**Mecanum wheel robot car: product brief**

**Who and why**
- Schools and clubs teaching programming to pupils from 10 up. They want a car that drives ahead, sideways and on the spot.
- We sell through education dealers, who stock spares. A worn wheel or motor must be replaceable with a small screwdriver.

**Volume and cost**
- 5,000 cars a year.
- Factory cost at most €35, with tooling spread over three years.

**Size and mass**
- At most 200 x 140 x 150 mm (length, width, height), card fitted.
- At most 0.5 kg with its cell.
- At least 12 mm clear under the chassis.

**Performance**
- Carries 0.2 kg on top.
- 0.2 m/s or more on a level floor.
- Climbs a 5° ramp with that load.
- 2 hours' driving on one charge.

**Must fit**
- Common 8 mm building bricks: pin holes 4.85 mm, pins and cross axles 4.8 mm, axle arms 1.8 mm.
- BBC micro:bit card: 51.6 x 42 x 1.6 mm, edge contacts at 1.27 mm.
- One 18650 cell: 3.7 V, 18.4 x 65 mm.
- Eight hobby servos on 2.54 mm pins.
- USB Micro-B charging with the car built. Plug bodies reach 10.6 x 8.5 mm.

**Use and abuse**
- Indoors, 10 to 35 °C, on hard floors and thin carpet.
- Pupils build the frame by hand, without tools, and take it apart again. Motors and wheels arrive built.
- Pupils hold wheels fast, turn them by hand and hit table legs. None of this may break a drive.
- No lead may touch a wheel.
- A cell put in backwards must do no harm.
- One switch, reached from above, stops every wheel.
- The front must be plain to see, since the car drives any way.

**Design reasoning**

**What each wheel has to do**

I budget 385 g for the car. A tally piece by piece comes nearer 430 g, so I size with that. With 0.2 kg on top the car weighs 0.63 x 9.81 = 6.2 N, or 1.55 N a wheel.

On the 5° ramp it needs 0.54 N for the slope. I allow a tenth of the weight, 0.62 N, for rolling. On a 32 mm wheel radius that is 1.16 x 0.032 / 4 = 0.009 N m a wheel. If the frame rocks onto two diagonal wheels, each carries about 3.1 N and needs 0.019 N m for a moment. I ask for 0.015 N m lasting and 0.05 N m peak.

The wheel size follows from the floor. The motors are two 8 mm layers high and centred on the axle, with one layer of frame below them, so the underside is 16 mm under the axle. A 48 mm wheel would leave 8 mm of clearance, which is too little. A 64 mm wheel leaves 16 mm.

**Getting four gearmotors between the wheels**

Each wheel needs its own motor, and the two on an axle lie back to back. Their leads leave through the backs, so I keep 17.2 mm between them. From its back to the end of its bearing nose a gearmotor is 36 mm long. With a 29 mm wheel outside that nose, the half width is 8.6 + 36.2 + 29 = 73.8 mm. That makes a 148 mm car, over the limit.

So the wheel is a hollow drum and the gearmotor reaches into it. The track becomes 96 mm and the width 125 mm. The case corners clear the drum by about 0.8 mm. The outer bearing also ends up only 4.8 mm from the wheel's middle, so the overhung load is small.

**148 to 1 in a 16 mm case**

A 10 x 8 x 12 mm brushed can motor runs at 11,000 rpm on 3 V. Four spur stages, 7:25, 9:35, 10:34 and 8:25, give 148 to 1 and 74 rpm unloaded. On the level the laden car draws about 0.08 A a motor, against 0.44 A stalled at 3 V, so I rate it at 70 rpm, which is 0.23 m/s. Three stages would need about 5.3 to 1 each. With an 8-tooth pinion at module 0.4 the last wheel would then be 17 mm across, wider than the case.

The bridge limits each motor to 0.32 A. Less 0.06 A idle, at 2.2 mN m/A and 0.66 efficiency, that gives 0.26 x 2.2 x 148 x 0.66 = 56 mN m, or 0.056 N m, at the wheel. Encoders would help straight driving, but the cost aim rules them out.

A pupil turning a wheel drives the train backwards, so the last gear holds the output shaft through an overload clutch. Six acetal fingers grip a six-toothed nylon star and click over at about 0.08 N m. My estimates run from 0.06 to 0.12 N m with grease and friction, and the lower end is close to the drive's peak.

The shaft turns on a 1.5 mm steel pin and in the acetal lid. A hard knock lands the coupling on the lid's nose after 0.2 mm.

**A round wheel made of rollers**

Each wheel has nine rollers at 45°, 11.6 mm across in the middle and 8.8 mm at the ends. At the hand-over, 20° from a roller's middle, the wheel's radius is 26.2 cos 20° + 12.6 x 0.242 + 4.4 x 0.970 = 31.9 mm, against 32 mm at the crown. Six such rollers would drop nearly 0.8 mm at each hand-over and rattle.

A one-piece hub would need nine slanted holes at each rim, each with its own core pull. I split the hub at its middle instead, so the pin seats open along the axle and need no slides. The inner half grips the steel pins, and the outer half is funnelled onto them and screwed down. The rollers are TPE over polypropylene cores. The two hands are placed so that the upper rollers form an X seen from above.

**A frame that pupils pin together**

One moulded chassis would be cheaper, but nobody would learn to build from it. The frame is therefore ABS beams on the 8 mm pitch, in layers:
- base frames from 16 to 24 mm above the floor
- motors to 40 mm
- top frames to 48 mm
- L beams to 56 mm
- deck to 64 mm
- tray on top

It takes 42 double-ended acetal pins and four shorter ones for the links. Their lips have a ramp on both sides, so they push in and pull out by hand.

At this volume injection moulding suits almost everything, and each shape must draw from its tool. Beams are drafted both ways from mid-height and cored between holes. The cost aim makes me share tools: one L beam serves four places, one curved panel three, and one gearmotor all four corners. That also gives the dealer one motor to stock. Red pointed panels and blue beams mark the front.

**Power, leads and the board**

Motors at 0.2 A each take about 3 W and the electronics about 0.5 W. A 2,200 mAh cell holds 8.1 Wh, so it lasts 8.1 / 3.5 = 2.3 hours.

The motor rail is laid for 3 A. Motors at their limit take 1.3 A, and the 5 V and 3.3 V rails at full load 1.6 A, so servos share what is left. A transistor blocks a reversed cell, and the slide switch cuts the rail that feeds all four bridges.

The board lies in the tray under two stiff catches in front and two sprung ones behind. The tray's rear wall drops to 8.4 mm for the charging plug, just above the red panel behind it. Cell, holder, sockets, headers, switch, motors, steel gear shafts and screws are bought.

The front leads clip into eyes in the deck. The rear leads are wound twice round the white links, which clear the wheels by 1.7 mm. With nothing to hold it, a careless turn could touch a wheel. Each link therefore has two open rings, one above its arm and one behind its corner, and each takes one turn. The two wires are pressed in one after the other through a 1.2 mm gap, before the wheels go on. The rings are as thick as the link and draw with it, without slides.

**Building and mending it**

The order is base frames, tie beams and motors, then top frames, panels, L beams and rails. The nose, deck, tray and links follow, then the wheels, board, plugs, cell and card. One screw frees a wheel. To change a motor, the pupil unpins the layers above it.

**Check against the brief**

- Size: met, 173 x 125 x about 127 mm to the tips of the card's sleeve.
- Mass: met on paper, 385 to 430 g; to be weighed.
- Clearance: met, 16 mm under the chassis.
- Thin carpet and 10 to 35 °C: to be tested. The hub rims pass only about 1.4 mm above the floor. If they drag in the pile, their lugs must be cut lower or the rollers made thicker.
- Ramp with payload: met by calculation on an even ramp, 0.009 N m needed against 0.015 N m lasting. Rocking onto two wheels takes 0.019 N m, within the 0.05 N m peak. There is no platform, since the board fills the tray, so a load has to be pinned to the free holes in the tray's walls. Carrying it on top stays open until a platform for those holes is drawn and the hold of its pins worked out.
- Speed: met by calculation, 0.23 m/s ahead with 3 V at the motors; sideways and turning on the spot to be tested.
- Running time: met by calculation, 2.3 hours without servos.
- Bricks, card and cell: met as drawn, with 4.85 mm holes, 4.8 mm pins and cross axles, 1.8 mm arms, a slot for the 51.6 x 1.6 mm card with contacts at 1.27 mm, and an 18.9 mm bay for the 18.4 mm cell.
- Charging plug: the tray wall is cut low for the largest body, but the charging socket isn't in the model yet. It must be placed at the board's rear edge, then the fit tested.
- Eight servos: the pins are there, but the supply is missed: with all else at full load only about 0.1 A is left for them. That hardly moves one. Must all eight work while the car drives? They would then need a battery of their own, with its cost and at most the 70 g or so left under 0.5 kg. Their red pins must also be cut off from the motor rail, or that battery could turn the wheels with the switch off, so I put the change to the buyer. The model below has no separate servo supply.
- Frame by hand, spares by screwdriver: met in layout; pin forces to be tested.
- Held wheels and knocks: to be tested. A greased clutch may click when a wheel is held fast, and a dry one may load the teeth too hard. Before release I must work out the tooth stress at 0.12 N m and size the star to slip below what the teeth stand.
- Leads off the wheels: met as routed, by 2 mm or more, with the front leads in the deck's eyes and each turn of the rear leads in its ring on the link. A rear lead left out of its rings could still touch, so the links need a guard, or the leads must be too short to reach. How far a slack turn can bow out between the rings is to be tested.
- Reversed cell and single switch: designed in on the list of rails, though the transistor and bridges have still to be drawn on the board; to be tested.
- Front plain to see: met by colour and shape.
- Cost: not costed. Shared tools, brushed motors and no encoders serve it; thirty moulds work against it. Pieces, labour and the moulds' share over 15,000 cars must be added up against €35 before release.

There is no suspension. On an uneven floor one wheel goes light and the car drifts when it runs sideways. I chose that for a simple frame, but it isn't settled: either one axle must be free to rock, or the buyer must say how much drift will do. I have no answer yet.

design.py (build123d, millimetres) builds the pieces and their assembly, and ends with product, the parts list, where each made piece names the folder of its shop programs. Its other words: bodies: what moves as one, the first standing still; joins: how the copies of a body hold; joints: a tree, each at 0 in the pose drawn; couples: gears, screws, belts and cables; rolls: how it runs on the floor; cables: drawn only; order: each copy with the way it comes from, and how far; show: about six seconds of the product at work; along: threaded on before the wire is fixed; yearly: how many are made in a year; spec: the ratings, loads, sizes and flows of such a product; drives: what moves each axis; tools: tool points with their payload. Part 1 of 3:

FILE: design.py
"""Four-wheel mecanum robot car, pinned together from moulded building pieces. The front is +y."""

from functools import cache
from math import acos, atan2, cos, degrees, dist, pi, radians, sin, sqrt, tan

from build123d import *


ON_BASE = (Align.CENTER, Align.CENTER, Align.MIN)
SIDES = (-1, 1)
DRAFT, FINE_DRAFT = 1.0, 0.6

# Building system: Technic beam holes and friction pins
PITCH = 8.0
BEAM_W = 7.8
HOLE_D = 4.85
CBORE_D, CBORE_H = 6.0, 0.9
GRIP = PITCH - CBORE_H  # from a beam's face to the step that a pin's lips catch
POCKET = [(-0.4, 1.7), (0.4, 1.7), (1.1, 2.7), (-1.1, 2.7)]  # core-out between two holes
POCKET_H = 2.8
PIN_D, PIN_BORE = 4.8, 3.1
RIB_D, RIB_W, RIB_ANGLE, RIB_LEAD = 4.94, 0.7, 40.0, 0.5  # across the friction ribs, which are tight in the hole
COLLAR_D, COLLAR_H = 5.8, 0.8
LIP_OUT, LIP_RAMP, LIP_LEAD = 0.4, 0.3, 0.5  # a ramp on each side: a pin goes in and comes out by hand
LIP_H = LIP_RAMP + LIP_LEAD
PIN_SLIT, PEG_SLIT, LINK_SLIT, SHORT_SLIT = (6.6, 1.8), (7.6, 2.2), (5.2, 2.6), (4.8, 2.6)  # length, width

# Layout of the car
WHEEL_D, WHEEL_W, TRACK = 64.0, 29.0, 96.0
FRONT_AXLE, REAR_AXLE = 60.0, -44.0
AXLE_Z = WHEEL_D / 2
BASE_Z = AXLE_Z - 1.5 * PITCH  # middle of each layer of beams, from the lowest up
TIE_Z, FRAME_Z, L_BEAM_Z, DECK_Z, TOP_Z = (BASE_Z + k * PITCH for k in (1, 3, 4, 5, 6))
TIE_X, RAIL_X, FRAME_X, DECK_X = PITCH, 2 * PITCH, 3 * PITCH, 5 * PITCH

# Frames, deck, links
FLANGE_W, FLANGE_T = 4.4, 1.6  # stiffening flange inside the top frames, and floor of the base frames
FLOOR_WINDOW = (2 * PITCH, 1.5 * PITCH)  # in the base frame, between the motors
DECK_ROWS = (0.0, 3 * PITCH)  # rows of the pins into the L beams
DECK_FRONT, DECK_REAR, DECK_HALF, DECK_WALL = 35.3, -3.9, 43.9, 1.5
DECK_EYE_D, DECK_EYE_Y, DECK_EYE_DEEP = 7.2, 36.0, 6.0
DECK_THROAT, DECK_RING, DECK_OUTLET = 1.2, 2.0, 3.6  # a front lead clips up into each eye and leaves it downward
DECK_NOTCH_W, DECK_NOTCH_Y = 8.2, 28.2
DECK_WINDOWS, DECK_WINDOW_Y, DECK_WINDOW_L = [(0.0, 1.8), (3.9, 4.0), (8.6, 3.4)], 32.0, 3.0  # x, width; ribs stand between them
LINK_T = 3.8
LINK_ARM, LINK_LEG = 2.5 * PITCH, 2 * PITCH
LINK_CLIP_D, LINK_CLIP_BORE = 8.2, 5.8
LINK_CLIPS = [(18.0, 7.35, 0), (-6.1, -1.6, 90)]  # x, y, turn: one for each turn of a rear lead

# Curved panel, about the middle of its pin beam
PANEL_HALF, PANEL_BULGE, PANEL_WALL = 28.0, 10.3, 1.4
PANEL_TOP, PANEL_FOOT = 4.0, -1.5 * PITCH
PANEL_BLOCK_X = PANEL_HALF - GRIP
PANEL_SEAT_D, PANEL_BLOCK_R = 7.2, 3.0
PANEL_CORES = [(-4.9, -4.0, 3.4), (-6.1, -8.9, 4.0)]  # y, z, d
PANEL_CORE_DEEP = 5.8

# Pointed panel: x from its crest, y from its rear face, z from its pins
FAIRING_X, FAIRING_Y = 12.5, 44.0
FAIRING_PINS = (RAIL_X - FAIRING_X, FRAME_X - FAIRING_X)
FAIRING_TOP, FAIRING_OUTER_Z, FAIRING_INNER_Z, FAIRING_WALL = 13.5, 4.0, 9.5, 1.4  # heights
FAIRING_OUTER = [(0, 22.8), (9, 22.7), (18, 21.1), (27, 19.0), (36, 16.8), (45, 14.6), (54, 12.4)]  # y, width
FAIRING_INNER = [(0, 3.0), (16, 3.0), (19, 4.5), (54, 4.5)]
FAIRING_NOSE = [(-5.5, 48.6), (-0.8, 53.7), (9.5, 47.7), (16.0, 45.0)]
FAIRING_NOSE_R = 2.0
FAIRING_EYE, FAIRING_EYE_Z, FAIRING_EYE_FOOT, FAIRING_CONE = (17.0, 12.0), 9.5, 5.0, 4.0
FAIRING_LUG, FAIRING_LUG_D, FAIRING_LUG_H = (20.0, 12.0), 7.8, 3.0
FAIRING_CORES = [(11.5, 7.2, 3.6), (7.5, 4.0, 3.2), (8.3, 9.8, 2.2)]  # x, z, d
FAIRING_DIMPLE, FAIRING_DIMPLE_D = (0.2, 11.4), 1.6

# Tray and driver board
TRAY_L, TRAY_W, TRAY_H, TRAY_R = 87.6, 63.6, 14.0, 5.5
TRAY_WALL, TRAY_FLOOR = 1.6, 1.2
TRAY_Z = DECK_Z + PITCH / 2
TRAY_TUBES = [(sx * DECK_X, k * PITCH) for sx in SIDES for k in (-3, -1, 1, 3)]
TRAY_EYES = (-2 * PITCH, 0.0, 2 * PITCH)  # level holes in each wall
TRAY_SCALLOP_D, TRAY_NOTCH_W, TRAY_NOTCH_Z = 5.8, 6.6, 8.4
TRAY_POST_X, TRAY_POST_D, TRAY_POST_BORE, TRAY_POST_H = 35.2, 3.6, 1.7, 10.0
TRAY_BOSS_D = 5.6
TRAY_RIB_T, TRAY_RIB_X, TRAY_RIB_Y = 1.2, (3 * PITCH, PITCH), PITCH / 2  # x behind and in front
TRAY_PLUG_Z = 8.4  # under a USB Micro-B plug with the largest overmould, 10.6 x 8.5
CATCH_X, CATCH_W, CATCH_TIP, CATCH_BITE = 35.9, 3.2, 26.9, 0.8
CATCH_LAND, CATCH_LEAD_H, CATCH_LEAD_ANGLE = 0.5, 3.0, 21.0  # the lead-in leans so far from upright
TONGUE_SLITS, TONGUE_SLIT_W, TONGUE_ROOT = (31.0, 38.4), 1.0, 2.0
BOARD_L, BOARD_W, BOARD_R, BOARD_PLAY, BOARD_LIFT = 78.0, 57.0, 2.0, 0.25, 0.2
BOARD_T = 1.6
BOARD_Z = TRAY_Z + TRAY_POST_H
BOARD_TOP = BOARD_Z + BOARD_T
BOARD_STEP_X = 33.6  # the corners step back under the catches
BOARD_PIN_HOLES, BOARD_PIN_D = [(sx * 36.0, sy * 24.0) for sx in SIDES for sy in SIDES], 4.8
BOARD_SCREW_HOLES, BOARD_SCREW_D = [(sx * 29.0, y) for sx in SIDES for y in (25.5, -23.5)], 3.0

# Parts on the board: 2.54 mm pin headers, 1.27 mm card socket, 18650 holder
HEADER_PITCH, HEADER_H, HEADER_PIN, HEADER_OUT, HEADER_TAIL, HEADER_HOLE = 2.54, 2.5, 0.64, 6.0, 3.0, 1.0
HEADER_PRESS = 0.04
HEADER_ROWS = [-12.5 - k * HEADER_PITCH for k in range(3)]  # yellow, red, black
SERVO_X, IO_X, GROUND_X, FIVE_VOLT_X = -17.8, 21.6, 7.0, 9.6
SIDE_HEADER_Y, I2C_X, MOTOR_HEADER_X = -15.0, -31.2, 36.2
JUMPER_AT, JUMPER_SIZE, JUMPER_CLIP = (30.9, -9.9), (5.0, 2.4, 6.0), (3.6, 1.1, 4.5)  # 2.54 mm shunt, open on top
KEY_WALL_T, KEY_WALL_H, KEY_W, KEY_H = 0.9, 8.0, 1.0, 0.5
PLUG_H, PLUG_W, PLUG_WIRE_DEEP = 12.0, 2.5, 3.0
SWITCH_AT, SWITCH_SIZE, SWITCH_LEGS, SWITCH_HOLE = (6.7, -24.2), (12.7, 6.6, 6.4), (-4.7, 0.0, 4.7), 1.6
LEVER_SIZE, LEVER_SUNK, LEVER_TRAVEL, LEVER_GROOVE = (4.0, 4.0, 5.0), 1.0, 2.2, 0.35
CELL_D, CELL_L, CELL_TIP_D, CELL_TIP_H = 18.4, 65.0, 6.6, 1.2  # 18650
HOLDER_Y, HOLDER_L, HOLDER_W, HOLDER_H, HOLDER_WALL, HOLDER_END = 2.0, 78.0, 20.6, 15.0, 1.0, 2.2
HOLDER_BAY, HOLDER_CLIP, HOLDER_CLIP_L = 18.9, 0.55, 24.0
CELL_Z = HOLDER_WALL + CELL_D / 2  # above the board
CONTACT_W, CONTACT_T, CONTACT_X, CONTACT_TOP, CONTACT_PRESS = 6.6, 0.3, 35.4, 14.5, 0.3
CONTACT_LEG_W, CONTACT_HOLE = 1.4, 1.8
SOCKET_Y, SOCKET_SIZE, SOCKET_FLOOR, SOCKET_PRESS = 15.6, (56.6, 6.2, 10.0), 2.5, 0.04
ANCHOR_X, ANCHOR_SIZE, ANCHOR_LEG_Y, ANCHOR_LEG_W, ANCHOR_HOLE = 27.1, (0.4, 5.2, 5.0), 2.1, 1.0, 1.3  # the socket's solder legs
FINGERS, FINGER_PITCH, FINGER_W, FINGER_T, FINGER_TAIL, FINGER_PRESS = 40, 1.27, 0.6, 0.25, 5.6, 0.15

# micro:bit card, from the middle of its lower edge, and its sleeve
CARD_L, CARD_H, CARD_T, CARD_R = 51.6, 42.0, 1.6, 3.0
CARD_USB = (0.0, 39.9, 7.8, 5.4, 2.8)  # x, z, width, height, depth of each part on the card
CARD_RESET = (9.3, 37.6, 6.2, 6.2, 3.8)
CARD_JST = (18.5, 38.2, 7.9, 7.6, 5.6)
CARD_BUTTONS = [(sx * 19.5, 21.0, 6.2, 6.2, 3.2) for sx in SIDES]
CARD_CHIPS = [(-14.0, 27.0, 6.0, 6.0, 0.9), (12.0, 26.0, 5.0, 5.0, 0.9), (-17.0, 17.0, 3.0, 3.0, 0.9)]
CARD_CAP_D, CARD_CAP_H, CARD_LED_PITCH, CARD_LED_Z = 3.4, 1.0, 4.0, 22.0
SLEEVE_L, SLEEVE_T, SLEEVE_FOOT, SLEEVE_TOP, SLEEVE_R, SLEEVE_EDGE = 55.2, 5.8, 9.0, 43.8, 4.0, 1.2
SLEEVE_WALL, SLEEVE_GRIP, SLEEVE_PLAY, SLEEVE_WINDOW = 1.3, 0.1, 0.2, 21.0
SLEEVE_EAR, SLEEVE_EAR_T = [(14.0, 42.5), (25.0, 42.5), (22.5, 50.0)], 2.2  # height of the ears

# Gearmotor: z along the shaft from the back of the cover, x along the case from the shaft
# Teeth, pins, clutch and journal are greased with 0.1 g of PTFE-filled silicone grease before the lid goes on.
MOTOR_X = 8.6
CASE_L, CASE_W, CASE_R, CASE_WALL, CASE_MID = 24.0, 16.0, 1.6, 1.2, -4.0
COVER_TOP, PLATE_Z, PLATE_TOP, CASE_TOP, LID_TOP = 5.0, 13.5, 15.2, 25.4, 27.0
EAR_Z = FRAME_X - MOTOR_X
OUTER_EAR, INNER_EAR = CASE_MID + 2 * PITCH, CASE_MID - 2 * PITCH
CASE_SCREWS = [(CASE_MID + sx * 10.1, sy * 6.1) for sx in SIDES for sy in SIDES]
CASE_BOSS_D, CASE_HOLE_D, CASE_PILOT_D = 3.8, 1.5, 1.1
CASE_SCREW_D, CASE_SCREW_L = 1.4, 26.0
TONGUE_T, TONGUE_L, TONGUE_PLAY, LID_TONGUE_H, COVER_TONGUE_H = 1.2, 6.0, 0.03, 3.0, 1.4  # they centre lid and cover in the case
LEAD_IN = 0.3
CAN_D, CAN_FLATS, CAN_L, CAN_NOSE_D, CAN_NOSE_H, CAN_SHAFT_D = 10.0, 8.0, 12.0, 4.0, 0.8, 1.0  # M10 can motor
CAN_TAG_Y, CAN_TAG_Z, CAN_TAG_L = 0.9, 3.2, 1.4
CAN_RIB_T, CAN_RIB_H = 1.3, 6.0
LEAD_SLOT = (-1.7, 3.6, 4.2)  # x, length, width
LEAD_SLOT_R, POTTING_LAP, POTTING_TOP = 0.8, 0.5, 2.4
STAGES = [(0.25, 7, 25), (0.3, 9, 35), (0.3, 10, 34), (0.4, 8, 25)]  # module, pinion, wheel: 148 to 1
PRESSURE_ANGLE, ROOT_ROUND = 20.0, 0.25  # the root's arc rises so many modules
PINION_TOOTH, WHEEL_TOOTH = (0.4, 0.85, 1.25, 0.12), (-0.4, 1.0, 1.1, 0.04)  # shift, addendum, dedendum and thinning, in modules
CENTRES = [module * (pinion + wheel) / 2 for module, pinion, wheel in STAGES]
IDLER_X = -CENTRES[-1]
CAN_X = IDLER_X - CENTRES[0]
CAN_TAG_X = CAN_X + CAN_FLATS / 2 + CAN_TAG_L
GEAR_Z = (15.45, 16.75, 18.35, 20.8)  # underside of each wheel
GEAR_FACE = (0.9, 1.2, 2.0, 4.4)
GEAR_END_PLAY, KNOCK_GAP = 0.05, 0.2  # a knock on the wheel lands the coupling on the lid's nose, before the gears meet
PINION_TOPS = (GEAR_Z[2] - GEAR_END_PLAY, GEAR_Z[3] - KNOCK_GAP, CASE_TOP - 2 * GEAR_END_PLAY)
GEAR_TOP = GEAR_Z[3] + GEAR_FACE[3]
GEAR_POCKET = (1.8, 3.2, 2.8)  # inner and outer radius, depth of the last wheel's core-out
IDLER_PIN_D, IDLER_PIN_L, OUTPUT_PIN_D, OUTPUT_PIN_L, OUTPUT_PIN_Z = 1.0, 14.0, 1.5, 25.0, 9.5
GEAR_PIN_PRESS, GEAR_PIN_PLAY, LID_SEAT_PLAY, PIN_BOSS_WALL = 0.01, 0.05, 0.03, 1.25  # both pins are pressed into the case, down to a stop
CLUTCH_FINGERS, CLUTCH_BORE, CLUTCH_D, CLUTCH_L = 6, 6.7, 8.7, 7.6
CLUTCH_SLIT, CLUTCH_FLARE, CLUTCH_FLANK = 0.9, 0.35, 30.0  # the slits flare inward, at the angle of the star's teeth
STAR_D, STAR_H, STAR_LEAD, STAR_PRESS = 7.85, 1.2, 0.4, 0.02  # its teeth lift the fingers by 0.5
CLUTCH_TOP = GEAR_TOP + CLUTCH_L
STEM_D, THRUST_COLLAR_D, THRUST_COLLAR_H, SHAFT_END_PLAY = 3.8, 6.6, 0.3, 0.1
JOURNAL_D, JOURNAL_PLAY, JOURNAL_L = 5.3, 0.1, 2.8
DOME_BORE, DOME_WALL, DOME_GUSSET, NOSE_D = 10.5, 1.3, 0.6, 8.6
DOME_Z = CLUTCH_TOP + THRUST_COLLAR_H + SHAFT_END_PLAY
NOSE_TOP = DOME_Z + JOURNAL_L
CROSS_D, CROSS_ARM, CROSS_L, CROSS_PRESS = 4.8, 1.8, 6.8, 0.04  # Technic cross axle
CROSS_Z = NOSE_TOP + KNOCK_GAP
WHEEL_SCREW_D, WHEEL_SCREW_L, WHEEL_CLEAR_D, WHEEL_PILOT_D, WHEEL_PILOT_L = 1.4, 8.0, 1.6, 1.1, 5.4

# Mecanum wheel: z along the axle, outward from the middle
ROLLERS, ROLLER_ANGLE = 9, 45.0
ROLLER_D, ROLLER_END_D, ROLLER_L = 11.6, 8.8, 25.2
ROLLER_R = (WHEEL_D - ROLLER_D) / 2
CORE_D, CORE_L, CORE_BORE, CORE_KEY_D, CORE_KEY_L = 5.6, 27.0, 2.2, 6.8, 2.0
ROLLER_SEAM_W, ROLLER_SEAM_H = 0.4, 0.1
ROLLER_PIN_D, ROLLER_PIN_L, SEAT_END_PLAY = 2.0, 31.5, 0.15
SEAT_PRESS, SEAT_PLAY, SEAT_LEAD = 0.06, 0.12, 0.5  # the inner half grips each pin, the outer half is funnelled onto them
LUG_FACE, LUG_T = CORE_L / 2 + 0.25, 3.8  # along the roller
RIM_T, RAMP_T = 1.9, 1.8
RIM_LUG = [(14.5, 28.2), (18.5, 30.5), (24.0, 30.6)]  # angle, radius: the arc over one lug
RIM_FALL = [(44.0, 27.6), (52.0, 27.3)]  # and on to the next
RIM_DRAFT, RIM_FACE_R, RIM_SHOULDER = 3.0, 26.6, (30.6, 10.0)
RAMP_TURN, RAMP_ANGLE, RAMP_FOOT, RAMP_FLOOR_R, RAMP_FLOOR_LEAN = 37.5, 31.0, 5.0, 20.0, 8.0
DRUM_D, DRUM_WALL, WEB_T = 38.8, 1.3, 1.5
HUB_SCREWS, HUB_SCREW_R, HUB_SCREW_D, HUB_SCREW_L = 3, 12.0, 2.2, 8.0
HUB_BOSS_D, HUB_BOSS_H, HUB_PILOT_D, HUB_CLEAR_D = 4.8, 7.2, 1.75, 2.5
HUB_DOWEL_D, HUB_DOWEL_L, HUB_DOWEL_PLAY = 3.0, 4.5, 0.15  # the dowels meet the inner half before the seats meet the pins
HEX_AF, HEX_PLAY, HUB_SOCKET_D = 7.4, 0.1, 11.2
COUPLING_L, COUPLING_FLANGE_D, COUPLING_FLANGE_T = 8.6, 10.0, 1.4
HEX_L = COUPLING_L - COUPLING_FLANGE_T
WHEEL_Z = TRACK / 2 - MOTOR_X  # the wheel's middle, along the motor's shaft
HUB_SOCKET_L = CROSS_Z + COUPLING_L - WHEEL_Z  # the screw clamps the socket's floor on the coupling's end

# The four corners: side, end, and how far the top roller stands ahead of the top, in degrees
CORNERS = {"front left": (-1, 1, -20.0), "front right": (1, 1, -7.0), "rear left": (-1, -1, 24.0), "rear right": (1, -1, 27.0)}

# Motor leads: a red and a black wire each, through these points (distance from the middle, y, z).
# The front pairs cross the bridge, pass under the pointed panels and are clipped into the deck's eyes; the rear pairs are coiled round the links, each turn in a clip.
# The eyes and the links hold them 2 mm and more off the wheels.
WIRE_D, WIRE_GAP, WIRE_BEND, WIRE_SPREAD, WIRE_STEP = 1.3, 0.1, 4.1, 8.0, 2.5
LEADS = {
    "front left": [
        (3, 57.5, 34), (4.5, 51, 49), (3.5, 48.5, 61.5), (3.5, 55, 67), (3.5, 62.5, 67), (9.5, 68.5, 66), (24, 67.5, 63.5),
        (30, 57, 61.5), (30.5, 43.5, 61.5), (38.5, 37.5, 60), (40, 32.5, 58), (40.5, 29.5, 55), (44.5, 21.5, 54), (46, 10, 68.5),
        (44, -1, 85.5), (38.5, -8.5, 97.5), (35, -15, 95),
    ],
    "front right": [
        (3, 57.5, 34), (3, 50, 49.5), (3.5, 48.5, 62), (4, 55, 66.5), (2.5, 63.5, 67), (9, 69.5, 67.5), (24, 66.5, 63.5),
        (30, 57, 62), (32.5, 45.5, 62), (39, 37.5, 61), (40, 32.5, 57.5), (41.5, 30.5, 54.5), (47, 24, 54.5), (46.5, 10.5, 69),
        (46.5, -1, 85), (45, -8, 94), (40.5, -14.5, 96),
    ],
    "rear left": [
        (3, -41, 34), (7.5, -37, 48), (16.5, -40.5, 48.5), (27, -49.5, 56), (31, -46.5, 62), (34, -45.5, 65), (34, -40, 74.5),
        (28.5, -38, 75.5), (24, -40.5, 74.5), (24.5, -48.5, 64), (29.5, -49, 62), (35, -55, 65), (32, -61, 66), (24.5, -59, 66.5),
        (24, -50.5, 68), (22.5, -42.5, 79), (28.5, -32, 82), (34, -26, 96.5), (37.5, -18, 98.5),
    ],
    "rear right": [
        (2, -40, 35.5), (7, -37, 48.5), (18, -43, 50), (24.5, -49, 58), (30.5, -46.5, 62), (33.5, -45, 64.5), (34.5, -39, 74),
        (28, -37.5, 75.5), (23, -40.5, 74.5), (24, -50, 64), (29.5, -49.5, 62.5), (35, -54.5, 65), (32, -61.5, 66), (24, -59.5, 69),
        (23, -50.5, 70.5), (22.5, -42.5, 79), (29, -31.5, 82), (31, -22, 98.5), (36.5, -14, 96),
    ],
}


# ---------------------------------------------------------------- features that several pieces share


def lean(depth, draft=FINE_DRAFT):
    """How far a drafted wall leans over its depth."""
    return depth * tan(radians(draft))


def turned(profile):
    """A body of revolution about z through the points (radius, z)."""
    with BuildPart() as body:
        with BuildSketch(Plane.XZ):
            with BuildLine():
                Polyline(profile, close=True)
            make_face()
        revolve(axis=Axis.Z)
    return body.part


def outline(points):
    """A flat face within the points."""
    with BuildSketch() as sketch:
        with BuildLine():
            Polyline(points, close=True)
        make_face()
    face = sketch.face()
    return face if face.normal_at().Z > 0 else -face


def run_outline(a, b, width=BEAM_W):
    """The outline of a straight beam from the hole at a to the hole at b."""
    with BuildSketch() as sketch:
        with Locations(((a[0] + b[0]) / 2, (a[1] + b[1]) / 2)):
            SlotCenterToCenter(dist(a, b), width, rotation=degrees(atan2(b[1] - a[1], b[0] - a[0])))
    return sketch.face()


@cache
def pin_hole(length=PITCH):
    """The room of a Technic pin hole along z, counterbored at both ends."""
    end, step = length / 2, length / 2 - CBORE_H
    half = [(HOLE_D / 2, step), (CBORE_D / 2 - lean(CBORE_H, 2 * DRAFT), step), (CBORE_D / 2, end), (0, end)]
    return turned(half + [(r, -z) for r, z in reversed(half)])


@cache
def core_outs():
    """The four pockets between two neighbouring holes of a beam along x."""
    with BuildPart() as pockets:
        with BuildSketch(Plane.XY.offset(PITCH / 2)):
            with PolarLocations(0, 2):
                add(outline(POCKET))
        extrude(amount=-POCKET_H, taper=DRAFT)
        mirror(about=Plane.XY)
    return pockets.part


def beam(runs, thickness=PITCH, cored=True, feet=None, flange=None):
    """A beam along straight runs of holes, drafted both ways from its middle plane."""
    holes, gaps = set(), []
    for a, b in runs:
        count, way = int(dist(a, b) / PITCH), (Vector(b) - Vector(a)).normalized()
        spots = [Vector(a) + way * PITCH * k for k in range(count + (dist(a, b) % PITCH == 0))] + [Vector(b)]
        holes |= {(round(p.X, 3), round(p.Y, 3)) for p in spots}
        gaps += [Location(Vector(a) + way * PITCH * (k + 0.5), degrees(atan2(way.Y, way.X))) for k in range(count)]
    with BuildPart() as part:
        with BuildSketch():
            for a, b in runs:
                add(run_outline(a, b))
            if feet:
                add(feet)
        extrude(amount=thickness / 2, taper=FINE_DRAFT)
        mirror(about=Plane.XY)
        with Locations(*sorted(holes)):
            add(pin_hole(thickness), mode=Mode.SUBTRACT)
        if flange:
            extrude(flange, amount=FLANGE_T / 2, both=True)
        if cored:
            with Locations(*gaps):
                add(core_outs(), mode=Mode.SUBTRACT)
    return part.part


@cache
def split_end(slit=PIN_SLIT, length=GRIP, root=0.0):
    """The springy end of a pin from z = 0: two prongs at +y and -y, each with two friction ribs and a lip that catches at length."""
    r, foot, crest = PIN_D / 2, length - LIP_RAMP / 4, RIB_W / 2
    rib = turned([(0, 0), (crest, 0), (crest, length - 2 * RIB_LEAD), (crest / 2, length - RIB_LEAD), (0, length - RIB_LEAD)])
    lip = turned([(0, foot), (r - 1.25 * LIP_OUT, foot), (r, length + LIP_RAMP), (r - LIP_LEAD, length + LIP_H), (0, length + LIP_H)])
    with BuildPart() as end:
        with Locations((0, 0, -root)):
            Cylinder(r, root + length + LIP_RAMP / 2, align=ON_BASE)
        for s in SIDES:
            with PolarLocations(RIB_D / 2 - crest, 2, start_angle=90 + s * RIB_ANGLE):
                add(rib)
        with Locations(*[(0, s * LIP_OUT) for s in SIDES]):
            add(lip)
        with Locations((0, 0, length + LIP_H - slit[0])):
            Box(PITCH, slit[1], PITCH, align=ON_BASE, mode=Mode.SUBTRACT)
    return end.part


def peg(x, y):
    """A split peg that points along -y from (x, y), slit along z."""
    return Plane((x, y, 0), x_dir=(0, 0, 1), z_dir=(0, -1, 0)).location * split_end(PEG_SLIT, root=0.3)


@cache
def tapping_screw(d, length):
    """Pan-head screw for plastics; the head bears on z = 0."""
    head, high = 0.95 * d, 0.83 * d
    with BuildPart() as screw:
        add(turned([(0, -length), (0.1 * d, -length), (d / 2, 0.8 * d - length), (d / 2, 0), (head, 0), (head, 0.58 * high), (0.67 * head, high), (0, high)]))
        with Locations((0, 0, high / 2)):
            with PolarLocations(0, 2, angular_range=180):
                Box(d, 0.22 * d, high, align=ON_BASE, mode=Mode.SUBTRACT)
    return screw.part


def steel_pin(d, length):
    with BuildPart() as pin:
        Cylinder(d / 2, length, align=ON_BASE)
        chamfer(pin.edges().filter_by(GeomType.CIRCLE), d / 10)
    return pin.part


# ---------------------------------------------------------------- building pieces


def make_pin():
    with BuildPart() as pin:
        add(split_end())
        mirror(about=Plane.XY)
        Cylinder(COLLAR_D / 2, 2 * COLLAR_H)
        Cylinder(PIN_BORE / 2, 2 * PITCH, mode=Mode.SUBTRACT)
    return pin.part


def make_link_pin():
    """A three-quarter pin: a whole end for a panel, and a short end, slit through the collar, for a link."""
    short = LINK_T - CBORE_H
    with BuildPart() as pin:
        add([split_end(LINK_SLIT), Rot(180, 0, 0) * split_end(SHORT_SLIT, short)])
        with Locations((0, 0, -COLLAR_H)):
            Cylinder(COLLAR_D / 2, COLLAR_H, align=ON_BASE)
        with Locations((0, 0, -short - LIP_H)):
            Box(PITCH, SHORT_SLIT[1], SHORT_SLIT[0], align=ON_BASE, mode=Mode.SUBTRACT)
        Cylinder(PIN_BORE / 2, 4 * PITCH, mode=Mode.SUBTRACT)
    return pin.part


def make_base_frame():
    """Seven holes by five, with a floor under the motors. The tie beams are pinned to the bar at -y."""
    x, y = FRAME_X, 2 * PITCH
    with BuildSketch() as floor:
        Rectangle(2 * x - BEAM_W + 1, 2 * y + BEAM_W - 1)
        with Locations((0, PITCH / 2 - 1)):
            RectangleRounded(*FLOOR_WINDOW, 1, mode=Mode.SUBTRACT)
        with Locations(*[(s * TIE_X, -y) for s in SIDES]):
            Circle(CBORE_D / 2, mode=Mode.SUBTRACT)
    return beam([((-x, -y), (x, -y)), ((x, -y), (x, y)), ((x, y), (-x, y)), ((-x, y), (-x, -y))], flange=floor.sketch)


def make_top_frame():
    """Seven holes across, with a leg of four holes on each motor."""
    x, leg = FRAME_X, 3 * PITCH
    with BuildSketch() as strip:
        with Locations((0, BEAM_W / 2 - 0.5)):
            Rectangle(2 * x - BEAM_W + 1, FLANGE_W + 0.5, align=(Align.CENTER, Align.MIN))
    return beam([((-x, leg), (-x, 0)), ((-x, 0), (x, 0)), ((x, 0), (x, leg))], flange=strip.sketch)


def make_rail():
    return beam([((0, -3 * PITCH), (0, 3 * PITCH))])


def make_tie_beam():
    return beam([((0, -4 * PITCH), (0, 4 * PITCH))])


def make_l_beam():
    return beam([((0, 0), (-PITCH, 0)), ((0, 0), (0, -3 * PITCH))])


def lead_clip():
    """A ring as thick as a link, drafted both ways and open toward +y, where a lead is pressed in wire by wire."""
    bore, edge, half = LINK_CLIP_BORE / 2, LINK_CLIP_D / 2, LINK_T / 2
    slope = lean(half)
    with BuildPart() as clip:
        add(turned([(bore, 0), (bore + slope, -half), (edge - slope, -half), (edge, 0), (edge - slope, half), (bore + slope, half)]))
        with BuildSketch():
            Rectangle(DECK_THROAT, LINK_CLIP_D, align=(Align.CENTER, Align.MIN))
        extrude(amount=LINK_T, taper=-FINE_DRAFT, both=True, mode=Mode.SUBTRACT)
    return clip.part


def make_link():
    """An L with a clip above its arm and one behind its corner, which hold the two turns of a rear lead."""
    with BuildPart() as link:
        with Locations(*[Location((x, y), turn) for x, y, turn in LINK_CLIPS]):
            add(lead_clip())
        Cylinder(CBORE_D / 2 + 0.2, 2 * PITCH, mode=Mode.SUBTRACT)  # keeps the clip out of the corner's pin hole
        add(beam([((0, 0), (LINK_ARM, 0)), ((0, 0), (0, -LINK_LEG))], LINK_T, cored=False))
    return link.part


def make_bridge():
    """Stands across the front frame on two pegs and carries the pointed panels."""
    x, sole = FRAME_X, -1.5 * PITCH
    with BuildSketch() as feet:
        with Locations(*[(s * x, sole) for s in SIDES]):
            Rectangle(BEAM_W, PITCH / 2, align=(Align.CENTER, Align.MIN))
    with BuildPart() as bridge:
        add(beam([((-x, -PITCH), (-x, 0)), ((-x, 0), (x, 0)), ((x, 0), (x, -PITCH))], feet=feet.sketch))
        add([peg(s * x, sole) for s in SIDES])
    return bridge.part


def deck_plan(inset=0.0):
    """The deck seen from above: notched for the blue beams, and cut back at the front corners for the eyes."""
    y, notch, floor, rear = DECK_FRONT - inset, DECK_NOTCH_W / 2 + inset, DECK_NOTCH_Y - inset, DECK_REAR + inset
    back, eye, hollow = DECK_EYE_Y - DECK_EYE_DEEP + 1, DECK_X - HOLE_D / 2 - 0.3, DECK_X - BEAM_W / 2
    half = [(hollow, rear), (hollow, y)] if inset else [(DECK_HALF, rear), (DECK_HALF, back), (eye, back), (eye, y)]
    half += [(RAIL_X + notch, y), (RAIL_X + notch, floor), (RAIL_X - notch, floor), (RAIL_X - notch, y)]
    return outline(half + [(-px, py) for px, py in reversed(half)])


def make_deck():
    inner_holes = [(s * RAIL_X, y) for s in SIDES for y in DECK_ROWS]
    front = Plane.XZ.offset(-DECK_EYE_Y)
    with BuildPart() as deck:
        extrude(deck_plan(), amount=PITCH / 2, taper=FINE_DRAFT)
        mirror(about=Plane.XY)
        with BuildSketch(front):
            with Locations(*[(s * DECK_X, 0) for s in SIDES]):
                Circle(DECK_EYE_D / 2)
        extrude(amount=DECK_EYE_DEEP)
        with BuildPart(mode=Mode.SUBTRACT):  # hollow from below, round the pin tubes
            with BuildSketch(Plane.XY.offset(-PITCH / 2)):
                add(deck_plan(DECK_WALL))
            extrude(amount=PITCH - DECK_WALL, taper=DRAFT)
            with Locations(*[(x, y, -PITCH / 2) for x, y in inner_holes]):
                Cone(BEAM_W / 2 - 0.2, BEAM_W / 2 - 0.1, PITCH, align=ON_BASE, mode=Mode.SUBTRACT)
        with Locations(*inner_holes, *[(s * DECK_X, k * PITCH) for s in SIDES for k in range(4)]):
            add(pin_hole(), mode=Mode.SUBTRACT)
        with Locations(*[Location((s * DECK_X, (k + 0.5) * PITCH), 90) for s in SIDES for k in range(3)]):
            add(core_outs(), mode=Mode.SUBTRACT)
        with BuildSketch(front):
            with Locations(*[(s * DECK_X, 0) for s in SIDES]):
                Circle(HOLE_D / 2)
        extrude(amount=DECK_EYE_DEEP + 1, mode=Mode.SUBTRACT)
        for wide, front_y in ((DECK_THROAT, DECK_EYE_Y + 1), (DECK_OUTLET, DECK_EYE_Y - DECK_RING)):  # the lead's way under each eye
            with BuildSketch():
                with Locations(*[(s * DECK_X, front_y) for s in SIDES]):
                    Rectangle(wide, front_y - DECK_EYE_Y + DECK_EYE_DEEP + 0.9, align=(Align.CENTER, Align.MAX))
            extrude(amount=-PITCH / 2, taper=-FINE_DRAFT, mode=Mode.SUBTRACT)
        with BuildSketch(Plane.XY.offset(PITCH / 2)):
            for x, wide in DECK_WINDOWS:
                with Locations(*{(s * x, DECK_WINDOW_Y) for s in SIDES}):
                    Rectangle(wide, DECK_WINDOW_L)
        extrude(amount=-DECK_WALL, taper=DRAFT, mode=Mode.SUBTRACT)
    return deck.part


def panel_bulge(inset=0.0, back=0.0):
    """What lies behind the curved face of the panel, or behind a face inset from it, as far as y = back."""
    high = PANEL_TOP - PANEL_FOOT - inset
    with BuildPart() as bulge:
        with BuildSketch(Plane.YZ):
            with BuildLine():
                EllipticalCenterArc((0, PANEL_FOOT), PANEL_BULGE - inset, high, start_angle=90, arc_size=90)
                corners = [(back, PANEL_FOOT), (back, PANEL_FOOT + high)] if back else [(0, PANEL_FOOT)]
                Polyline((inset - PANEL_BULGE, PANEL_FOOT), *corners, (0, PANEL_FOOT + high))
            make_face()
        extrude(amount=PANEL_HALF, both=True)
    return bulge.part


def panel_end_holes(side):
    """Two pin holes through one end block, and the core-outs behind them."""
    end = Plane.YZ.offset(side * PANEL_HALF)
    with BuildPart() as holes:
        with BuildSketch(end):
            with Locations((0, 0), (0, -PITCH)):
                Circle(HOLE_D / 2)
        extrude(amount=-side * (GRIP + 0.3))
        with BuildSketch(end):
            for y, z, d in PANEL_CORES:
                with Locations((y, z)):
                    Circle(d / 2)
        extrude(amount=-side * PANEL_CORE_DEEP, taper=FINE_DRAFT)
    return holes.part


def make_curved_panel():
    """The curved face bulges toward -y; the pin beam's holes run along y, the end holes along x."""
    deep = PANEL_BULGE + 1
    flare, seat = lean(deep), PANEL_SEAT_D / 2
    tubes = [Location((s * RAIL_X, 0, 0), (90, 0, 0)) for s in SIDES]
    with BuildPart() as panel:
        add(panel_bulge())
        with BuildPart(mode=Mode.SUBTRACT):  # hollow between the end blocks
            with BuildSketch(Plane.XZ):
                Rectangle(2 * PANEL_BLOCK_X, 4 * PITCH)
            extrude(amount=deep, taper=FINE_DRAFT)
            add(panel_bulge(PANEL_WALL), mode=Mode.INTERSECT)
        with BuildPart():  # pin beam, cored between its two holes
            with BuildSketch(Plane.XZ.offset(deep)):
                SlotCenterToCenter(2 * RAIL_X, BEAM_W + 2 * flare)
            extrude(amount=-deep - PITCH / 2, taper=FINE_DRAFT)
            with Locations(*tubes):
                add(turned([(0, 3.0), (seat, 3.0), (seat + PANEL_WALL, 4.2), (seat + PANEL_WALL + flare, deep), (0, deep)]))
            with BuildSketch(Plane.XZ.offset(-PITCH / 2)):
                RectangleRounded(2 * RAIL_X - BEAM_W - 2 * PANEL_WALL, HOLE_D, 1)
            extrude(amount=deep + PITCH / 2, taper=FINE_DRAFT, mode=Mode.SUBTRACT)
            with BuildPart(mode=Mode.INTERSECT):
                add(panel_bulge(PANEL_WALL / 2))
                Box(2 * PANEL_HALF, PITCH, 2 * PITCH, align=(Align.CENTER, Align.MIN, Align.CENTER))
        with Locations(*tubes):  # the tubes stand out of the curved face
            Cone(BEAM_W / 2 - 0.05, BEAM_W / 2 - 0.12, PITCH / 2, align=ON_BASE)
        with BuildSketch(Plane.XZ):  # end blocks
            with Locations(*[(s * (PANEL_HALF - GRIP / 2), PANEL_FOOT) for s in SIDES]):
                Rectangle(GRIP, BEAM_W / 2 - PANEL_FOOT, align=(Align.CENTER, Align.MIN))
        extrude(amount=-BEAM_W / 2, taper=FINE_DRAFT)
        with BuildSketch(Plane.YZ.offset(PANEL_BLOCK_X - 0.5)):  # they are rounded about their upper holes
            with Locations((BEAM_W / 2 - PANEL_BLOCK_R, BEAM_W / 2 - PANEL_BLOCK_R)):
                Rectangle(PITCH, PITCH, align=(Align.MIN, Align.MIN))
                Circle(PANEL_BLOCK_R - 0.05, mode=Mode.SUBTRACT)
        rounding = extrude(amount=PITCH, mode=Mode.PRIVATE)
        add([rounding, rounding.mirror(Plane.YZ)], mode=Mode.SUBTRACT)
        with BuildSketch(Plane.YZ):  # draft on the sole
            add(outline([(0, PANEL_FOOT), (-deep, PANEL_FOOT + flare), (-deep, PANEL_FOOT - 1), (0, PANEL_FOOT - 1)]))
        extrude(amount=PANEL_HALF, both=True, mode=Mode.SUBTRACT)
        with Locations(*tubes):
            add(pin_hole(), mode=Mode.SUBTRACT)
            add(turned([(0, PITCH / 2), (seat, PITCH / 2), (seat + 2 * flare, deep), (0, deep)]), mode=Mode.SUBTRACT)
        add([panel_end_holes(s) for s in SIDES], mode=Mode.SUBTRACT)
        add([Rot(90, 0, 0) * peg(s * FRAME_X, PANEL_FOOT) for s in SIDES])
    return panel.part


@cache
def fairing_dome(inset=0.0, below=0.0):
    """The pointed panel as a solid, or a body inset from its face that reaches below its rims."""
    with BuildPart() as dome:
        for way, rows, rim in ((1, FAIRING_OUTER, FAIRING_OUTER_Z), (-1, FAIRING_INNER, FAIRING_INNER_Z)):
            for y, width in rows:
                wide, top = way * (width - inset), FAIRING_TOP - inset
                with BuildSketch(Plane.XZ.offset(-y)):
                    with BuildLine():
                        EllipticalCenterArc((0, rim), width - inset, top - rim, start_angle=45 - 45 * way, arc_size=90)
                        Polyline((wide, rim), *([(wide + way * 0.02 * below, rim - below)] if below else []), (0, rim - below), (0, top))
                    make_face()
            loft(ruled=way < 0)
    return dome.part


def fairing_pin_holes():
    """Three counterbored pin holes in the rear face, and the core-outs between them."""
    near, far = FAIRING_PINS
    with BuildPart() as holes:
        with BuildSketch(Plane.XZ):
            with Locations((near, 0), (far, 0), (near, PITCH)):
                Circle(HOLE_D / 2)
        extrude(amount=-PITCH - 0.2)
        with BuildSketch(Plane.XZ):
            for x, z, d in FAIRING_CORES:
                with Locations((x, z)):
                    Circle(d / 2)
        extrude(amount=-PITCH - 0.2, taper=FINE_DRAFT)
        with BuildSketch(Plane.XZ):
            with Locations((near, 0), (far, 0), (near, PITCH)):
                Circle(CBORE_D / 2)
        extrude(amount=-CBORE_H)
    return holes.part


def make_right_fairing():
    (near, far), length = FAIRING_PINS, FAIRING_OUTER[-1][0]
    bore, step, tube, eye = HOLE_D / 2, CBORE_D / 2, BEAM_W / 2 - 0.1, FAIRING_EYE_Z
    with BuildPart() as fairing:
        add(fairing_dome())
        with BuildPart(mode=Mode.SUBTRACT):  # the hollow, which leaves the rear wall
            with BuildSketch(Plane.YZ):
                add(outline([(FAIRING_WALL - 0.1, 0), (length + 1, 0), (length + 1, FAIRING_TOP), (FAIRING_WALL + 0.15, FAIRING_TOP)]))
            extrude(amount=4 * PITCH, both=True)
            add(fairing_dome(FAIRING_WALL, PITCH), mode=Mode.INTERSECT)
        with BuildPart():  # pin block and the tube of the eye, under the shell
            with BuildSketch(Plane.XZ):
                with Locations(((near + far) / 2, -BEAM_W / 2)):
                    Trapezoid(PITCH + BEAM_W, 3 * PITCH, 90 + FINE_DRAFT, align=(Align.CENTER, Align.MIN))
                fillet(vertices().group_by(Axis.Y)[0], BEAM_W / 2 - 0.4)
            extrude(amount=-PITCH - 1)
            split(bisect_by=Plane((0, PITCH, BEAM_W / 2), z_dir=(0, -1, lean(1))))  # draft on its front
            with Locations(FAIRING_EYE):
                add(turned([(0, FAIRING_EYE_FOOT), (tube, FAIRING_EYE_FOOT), (tube + 0.05, eye - 1.2), (tube + 5, eye + 3.8), (0, eye + 3.8)]))
            add(fairing_dome(FAIRING_WALL / 2, 2 * PITCH), mode=Mode.INTERSECT)
        with Locations((*FAIRING_EYE, eye - 2.5)):
            Cone(tube - 0.05, tube - 0.15, 2.5, align=ON_BASE)
        with BuildPart():
            with Locations((*FAIRING_LUG, FAIRING_OUTER_Z)):
                Cone(FAIRING_LUG_D / 2, FAIRING_LUG_D / 2 - 0.6, FAIRING_LUG_H, align=ON_BASE)
            add(fairing_dome(FAIRING_WALL / 2, 2 * PITCH), mode=Mode.SUBTRACT)
        with Locations(FAIRING_EYE):  # counterbored and coned eye
            flare = step + FAIRING_CONE
            hole = [(0, 0), (bore - lean(FAIRING_EYE_FOOT), 0), (bore + lean(eye - FAIRING_EYE_FOOT), eye - CBORE_H)]
            mouth = [(step, eye - CBORE_H), (step, eye + 0.1), (flare, eye + FAIRING_CONE), (flare, 2 * PITCH), (0, 2 * PITCH)]
            add(turned(hole + mouth), mode=Mode.SUBTRACT)
        add(fairing_pin_holes(), mode=Mode.SUBTRACT)
        with BuildSketch(Plane.XZ.offset(-GRIP)):  # seats for the pins' collars, open below
            with Locations(*[(x, -step) for x in FAIRING_PINS]):
                SlotCenterToCenter(CBORE_D, CBORE_D, rotation=90)
        extrude(amount=-2 * CBORE_H, mode=Mode.SUBTRACT)
        with BuildSketch():  # the point
            add(outline(FAIRING_NOSE + [(FAIRING_NOSE[-1][0], length + 2), (FAIRING_NOSE[0][0], length + 2)]))
            fillet(vertices().sort_by_distance(FAIRING_NOSE[1])[0], FAIRING_NOSE_R)
        extrude(amount=2 * PITCH, taper=-DRAFT, mode=Mode.SUBTRACT)
        with Locations((*FAIRING_DIMPLE, FAIRING_TOP - 0.3)):
            Cone(FAIRING_DIMPLE_D / 2 - 0.3, FAIRING_DIMPLE_D / 2 + 0.1, 0.4, align=ON_BASE, mode=Mode.SUBTRACT)
    return fairing.part


def make_left_fairing():
    with BuildPart() as fairing:
        add(make_right_fairing())
        mirror(about=Plane.YZ, mode=Mode.REPLACE)
    return fairing.part


def tray_eyes():
    """The outer end of each level pin hole in the tray's walls; z points inward and y up."""
    walls = [((0, s, 0), (1, 0, 0), 4 * PITCH) for s in SIDES] + [((s, 0, 0), (0, 1, 0), 5.5 * PITCH) for s in SIDES]
    return [
        Plane(Vector(out) * reach + Vector(along) * at + (0, 0, PITCH / 2), x_dir=Vector(0, 0, 1).cross(-Vector(out)), z_dir=-Vector(out)).location
        for out, along, reach in walls
        for at in TRAY_EYES
    ]


def tray_room(inset, floor):
    """The tray's outer body, or one inset from it, from the rim down to floor."""
    with BuildPart() as room:
        with BuildSketch(Plane.XY.offset(TRAY_H)):
            RectangleRounded(TRAY_L - 2 * inset, TRAY_W - 2 * inset, TRAY_R - inset)
        extrude(amount=floor - TRAY_H, taper=FINE_DRAFT)
    return room.part


def tray_bore():
    """One level pin hole from outside, with the seat of the collar and the notch above it."""
    with BuildPart() as bore:
        Cylinder(HOLE_D / 2, GRIP + 0.05, align=ON_BASE)
        with BuildSketch():
            with Locations((0, PITCH)):
                SlotCenterToCenter(2 * PITCH, CBORE_D, rotation=90)
        extrude(amount=CBORE_H)
        with BuildSketch():
            with Locations((0, TRAY_NOTCH_Z - PITCH / 2)):
                Trapezoid(TRAY_NOTCH_W, PITCH, 90 + 2 * DRAFT, align=(Align.CENTER, Align.MIN))
        extrude(amount=2 * TRAY_WALL)
    return bore.part

def make_tray():
    board_top = TRAY_POST_H + BOARD_T
    with BuildPart() as eye:  # one level tube, lying on the floor
        with BuildSketch(Plane.XY.offset(1.0)):
            with Locations((0, -PITCH / 2 + TRAY_FLOOR / 2)):
                Trapezoid(BEAM_W - 0.6, BEAM_W - 0.2 - TRAY_FLOOR / 2, 90 - DRAFT, align=(Align.CENTER, Align.MIN))
            fillet(vertices().group_by(Axis.Y)[-1], BEAM_W / 2 - 0.6)
        extrude(amount=GRIP - 1.0)
        split(bisect_by=Plane((0, -PITCH / 2, GRIP), z_dir=(0, -lean(1), -1)))  # draft on its inner end
    with BuildPart() as tray:
        add(tray_room(0, 0))
        add(tray_room(TRAY_WALL, TRAY_FLOOR), mode=Mode.SUBTRACT)
        with BuildPart():
            with Locations(*tray_eyes()):
                add(eye.part)
            with Locations(*TRAY_TUBES):
                Cone(BEAM_W / 2 - 0.05, BEAM_W / 2 - 0.05 - lean(PITCH), PITCH, align=ON_BASE)
            for size, spots in ((TRAY_POST_D, [(sx * TRAY_POST_X, y) for sx, (_, y) in zip((-1, -1, 1, 1), BOARD_PIN_HOLES)]), (TRAY_BOSS_D, BOARD_SCREW_HOLES)):
                with Locations(*spots):
                    Cone(size / 2 + 0.12, size / 2, TRAY_POST_H, align=ON_BASE)
            with BuildSketch():  # ribs that centre the board
                with Locations(*[(sx * x, sy * (BOARD_W / 2 + BOARD_PLAY + 2)) for sx in SIDES for sy, x in zip(SIDES, TRAY_RIB_X)]):
                    Rectangle(TRAY_RIB_T + 0.25, 4)
                with Locations(*[(sx * (BOARD_L / 2 + BOARD_PLAY + 2), sy * TRAY_RIB_Y) for sx in SIDES for sy in SIDES]):
                    Rectangle(4, TRAY_RIB_T + 0.25)
            extrude(amount=board_top, taper=FINE_DRAFT)
            add(tray_room(TRAY_WALL / 2, TRAY_FLOOR / 2), mode=Mode.INTERSECT)
        wall, catch = TRAY_W / 2 - TRAY_WALL / 2, board_top + BOARD_LIFT
        lead, crest = CATCH_TIP + lean(CATCH_LEAD_H, CATCH_LEAD_ANGLE), catch + CATCH_LAND + CATCH_LEAD_H
        hook = [(wall, catch), (CATCH_TIP, catch), (CATCH_TIP, catch + CATCH_LAND), (lead, crest), (lead + 1, crest), (wall, TRAY_H)]
        for sx in SIDES:
            for sy in SIDES:  # catches over the board's corners, each above a window in the floor
                with BuildSketch(Plane.YZ.offset(sx * CATCH_X)):
                    add(outline([(sy * y, z) for y, z in hook]))
                extrude(amount=CATCH_W / 2, both=True)
                add(catch_window(sx, sy), mode=Mode.SUBTRACT)
        add(tongue_slits(), mode=Mode.SUBTRACT)
        with Locations(*tray_eyes()):
            add(tray_bore(), mode=Mode.SUBTRACT)
        with Locations((0, -TRAY_W / 2, TRAY_PLUG_Z)):  # the rear wall is low where the charging plug goes in
            Box(2 * RAIL_X, PITCH, PITCH, align=ON_BASE, mode=Mode.SUBTRACT)
        with Locations(*TRAY_TUBES):
            scallop = TRAY_SCALLOP_D / 2
            hole = [(0, 0), (CBORE_D / 2, 0), (CBORE_D / 2 - lean(CBORE_H, 2 * DRAFT), CBORE_H), (HOLE_D / 2, CBORE_H), (HOLE_D / 2, GRIP)]
            add(turned(hole + [(scallop, GRIP), (scallop + lean(TRAY_H - GRIP, DRAFT), TRAY_H), (0, TRAY_H)]), mode=Mode.SUBTRACT)
        for size, spots in ((TRAY_POST_BORE, [(sx * TRAY_POST_X, sy * 3 * PITCH) for sx in SIDES for sy in SIDES]), (BOARD_SCREW_D, BOARD_SCREW_HOLES)):
            with Locations(*[(x, y, TRAY_FLOOR + 1) for x, y in spots]):
                Cone(size / 2 - 0.1, size / 2, TRAY_POST_H - TRAY_FLOOR - 1, align=ON_BASE, mode=Mode.SUBTRACT)
    return tray.part


def tongue_slits():
    """The slits that free a tongue of the rear wall under each rear catch."""
    with BuildPart() as slits:
        with BuildSketch(Plane.XY.offset(TONGUE_ROOT)):
            with Locations(*[(s * x, (TRAY_WALL - TRAY_W) / 2) for s in SIDES for x in TONGUE_SLITS]):
                Rectangle(TONGUE_SLIT_W - lean(TRAY_H), 2 * TRAY_WALL)
        extrude(amount=TRAY_H, taper=-FINE_DRAFT)
    return slits.part


def catch_window(sx, sy):
    """The room under one catch, through the tray's floor."""
    inner, outer = CATCH_TIP - 0.2, TRAY_W / 2 - TRAY_WALL + 0.15
    with BuildPart() as window:
        with BuildSketch():
            with Locations((sx * CATCH_X, sy * (inner + outer) / 2)):
                Rectangle(CATCH_W + 0.5, outer - inner + 0.15)
        extrude(amount=TRAY_POST_H + BOARD_T + BOARD_LIFT, taper=FINE_DRAFT)
    return window.part


# ---------------------------------------------------------------- gearmotor


def gear_outline(module, teeth, tooth):
    """Involute teeth with one tooth on +x and a full round in each root."""
    shift, addendum, dedendum, thinning = tooth
    alpha = radians(PRESSURE_ANGLE)
    pitch_r = module * teeth / 2
    base, root, tip = pitch_r * cos(alpha), pitch_r + module * (shift - dedendum), pitch_r + module * (shift + addendum)
    thick = pi / 2 + 2 * shift * tan(alpha) - thinning

    def flank(r, side, k):
        roll = acos(min(base / r, 1))
        angle = 2 * pi * k / teeth + side * (thick / teeth + tan(alpha) - alpha - tan(roll) + roll)
        return r * cos(angle), r * sin(angle)

    foot = root + module * ROOT_ROUND
    start = max(base, foot)
    radii = (start, 0.7 * start + 0.3 * tip, tip)
    with BuildSketch() as sketch:
        with BuildLine():
            for k in range(teeth):
                ThreePointArc(*[flank(r, -1, k) for r in radii])
                Line(flank(tip, -1, k), flank(tip, 1, k))
                ThreePointArc(*[flank(r, 1, k) for r in reversed(radii)])
                ThreePointArc(flank(foot, 1, k), Vector(root, 0).rotate(Axis.Z, 360 * (k + 0.5) / teeth), flank(foot, -1, k + 1))
                if foot < start:
                    Line(flank(start, 1, k), flank(foot, 1, k))
                    Line(flank(foot, -1, k + 1), flank(start, -1, k + 1))
        make_face()
    return sketch.face()


def pinion_outline(stage):
    module, teeth, _ = STAGES[stage]
    return gear_outline(module, teeth, PINION_TOOTH)


def wheel_outline(stage):
    module, _, teeth = STAGES[stage]
    return gear_outline(module, teeth, WHEEL_TOOTH)


def led_bore(d, mouth, floor):
    """The room of a bore along z, with a lead-in chamfer at its mouth."""
    inward = LEAD_IN if floor > mouth else -LEAD_IN
    return turned([(0, mouth), (d / 2 + LEAD_IN, mouth), (d / 2, mouth + inward), (d / 2, floor), (0, floor)])


def compound_gear(stage, pin_d):
    """The wheel of one stage under the pinion of the next."""
    high = PINION_TOPS[stage] - GEAR_Z[stage]
    with BuildPart() as gear:
        extrude(wheel_outline(stage), amount=GEAR_FACE[stage], dir=(0, 0, 1))
        extrude(pinion_outline(stage + 1), amount=high, dir=(0, 0, 1))
        add(led_bore(pin_d + GEAR_PIN_PLAY, 0, high), mode=Mode.SUBTRACT)
    return gear.part


def make_first_gear():
    return compound_gear(0, IDLER_PIN_D)


def make_second_gear():
    return compound_gear(1, OUTPUT_PIN_D)


def make_third_gear():
    return compound_gear(2, IDLER_PIN_D)


def cross_axle(length, under=0.0, lead=0.0):
    """A drafted cross axle from z = 0, or its socket if under size."""
    r = (CROSS_D - under) / 2
    with BuildPart() as cross:
        with BuildSketch():
            with PolarLocations(0, 2, angular_range=180):
                Rectangle(PITCH, CROSS_ARM - under)
        extrude(amount=length, taper=FINE_DRAFT)
        tip = r - lean(length)
        add(turned([(0, 0), (r, 0), *([(tip + lean(lead), length - lead)] if lead else []), (tip - lead, length), (0, length)]), mode=Mode.INTERSECT)
    return cross.part


def clutch_flank(r, grow=0.0):
    """The point at r along +x on the flank that a slit of the clutch and a tooth of the star share."""
    return r, CLUTCH_SLIT / 2 + grow + lean(CLUTCH_BORE / 2 + CLUTCH_FLARE - r, CLUTCH_FLANK)


def make_output_gear():
    """The last wheel, which turns on the output pin, and the overload clutch: a slit sleeve whose fingers hold the teeth of the shaft's star.
    At about 0.08 N m, from either side, the teeth lift the fingers and click on to the next slits."""
    face, (hub, rim, deep), inner, outer = GEAR_FACE[3], GEAR_POCKET, CLUTCH_BORE / 2, CLUTCH_D / 2
    slit = [clutch_flank(inner - CLUTCH_FLARE), clutch_flank(inner + CLUTCH_FLARE), (outer + 1, CLUTCH_SLIT / 2)]
    with BuildPart() as gear:
        add(turned([(inner, face), (outer, face), (outer - lean(CLUTCH_L), face + CLUTCH_L), (inner + lean(CLUTCH_L), face + CLUTCH_L)]))
        with BuildSketch(Plane.XY.offset(face)):
            with PolarLocations(0, CLUTCH_FINGERS):
                add(outline(slit + [(x, -y) for x, y in reversed(slit)]))
        extrude(amount=CLUTCH_L, taper=-FINE_DRAFT, mode=Mode.SUBTRACT)
        extrude(wheel_outline(3), amount=face, dir=(0, 0, 1))
        add(turned([(hub, 0), (rim, 0), (rim - lean(deep), deep), (hub + lean(deep), deep)]), mode=Mode.SUBTRACT)
        add(led_bore(OUTPUT_PIN_D + GEAR_PIN_PLAY, 0, face), mode=Mode.SUBTRACT)
    return gear.part


def make_output_shaft():
    """Stem, star, thrust collar, journal and cross axle. The stem runs on the output pin and the journal in the lid's nose.
    Inward thrust goes from the floor of the bore into the pin's tip, outward thrust from the collar into the lid."""
    stem, star, collar, journal = STEM_D / 2, CLUTCH_TOP - STAR_H, CLUTCH_TOP + THRUST_COLLAR_H, JOURNAL_D / 2
    disc, tip = THRUST_COLLAR_D / 2, STAR_D / 2
    tooth = [clutch_flank(r, lean(CLUTCH_L - STAR_H + STAR_LEAD) + STAR_PRESS) for r in (disc - 0.3, tip)]
    with BuildPart() as shaft:
        with BuildSketch(Plane.XY.offset(star)):
            with PolarLocations(0, CLUTCH_FINGERS):
                add(outline(tooth + [(x, -y) for x, y in reversed(tooth)]))
        extrude(amount=STAR_H)
        add(turned([(0, star), (disc, star), (tip + 0.02, star + STAR_LEAD), (tip + 0.02, CLUTCH_TOP), (0, CLUTCH_TOP)]), mode=Mode.INTERSECT)
        add(turned([
            (0, GEAR_TOP), (stem, GEAR_TOP), (stem + lean(star - GEAR_TOP), star - STAR_LEAD), (stem + 2 * STAR_LEAD, star), (disc, star), (disc, collar),
            (journal, collar), (journal, CROSS_Z - 0.1), (journal - 0.1, CROSS_Z), (0, CROSS_Z)]))
        with Locations((0, 0, CROSS_Z)):
            add(cross_axle(CROSS_L, lead=0.4))
        add(led_bore(OUTPUT_PIN_D + GEAR_PIN_PLAY, GEAR_TOP, OUTPUT_PIN_Z + OUTPUT_PIN_L + SHAFT_END_PLAY), mode=Mode.SUBTRACT)
        with Locations((0, 0, CROSS_Z + CROSS_L)):
            Hole(WHEEL_PILOT_D / 2, WHEEL_PILOT_L)
    return shaft.part


def case_block(z0, z1, inset=0.0, taper=FINE_DRAFT):
    """The outline of the case, or one inset from it, drawn from z0 to z1."""
    with BuildPart() as block:
        with BuildSketch(Plane.XY.offset(z0)):
            with Locations((CASE_MID, 0)):
                RectangleRounded(CASE_L - 2 * inset, CASE_W - 2 * inset, CASE_R)
        extrude(amount=z1 - z0, taper=taper)
    return block.part


def case_chamber(mouth, floor):
    """A chamber of the case from its open side to its floor, with a boss in each corner."""
    with BuildPart() as chamber:
        add(case_block(mouth, floor, CASE_WALL))
        with Locations(*[Plane((x, y, mouth), z_dir=(0, 0, floor - mouth)) for x, y in CASE_SCREWS]):
            Cone(CASE_BOSS_D / 2 - lean(abs(floor - mouth)), CASE_BOSS_D / 2, abs(floor - mouth), align=ON_BASE, mode=Mode.SUBTRACT)
    return chamber.part


def case_tongues(joint, tip, turns, floor=None):
    """Chamfered tongues from z = joint to tip that slide in along the case's inner walls, on ribs down to the floor; turn 0 is the wall at +x."""
    spots = [Location((CASE_MID, 0), turn) * Pos((CASE_W if turn % 180 else CASE_L) / 2 - CASE_WALL - TONGUE_PLAY - TONGUE_T, 0) for turn in turns]
    with BuildPart() as tongues:
        with BuildSketch(Plane.XY.offset(joint)):
            with Locations(*spots):
                Rectangle(TONGUE_T, TONGUE_L, align=(Align.MIN, Align.CENTER))
        extrude(amount=tip - joint, taper=FINE_DRAFT)
        chamfer(tongues.edges().group_by(Axis.Z)[-1 if tip > joint else 0], LEAD_IN)
        if floor:
            with BuildSketch(Plane.XY.offset(joint)):
                with Locations(*spots):
                    Rectangle(TONGUE_T + CASE_WALL / 2, TONGUE_L, align=(Align.MIN, Align.CENTER))
            extrude(amount=floor - joint, taper=-FINE_DRAFT)
    return tongues.part
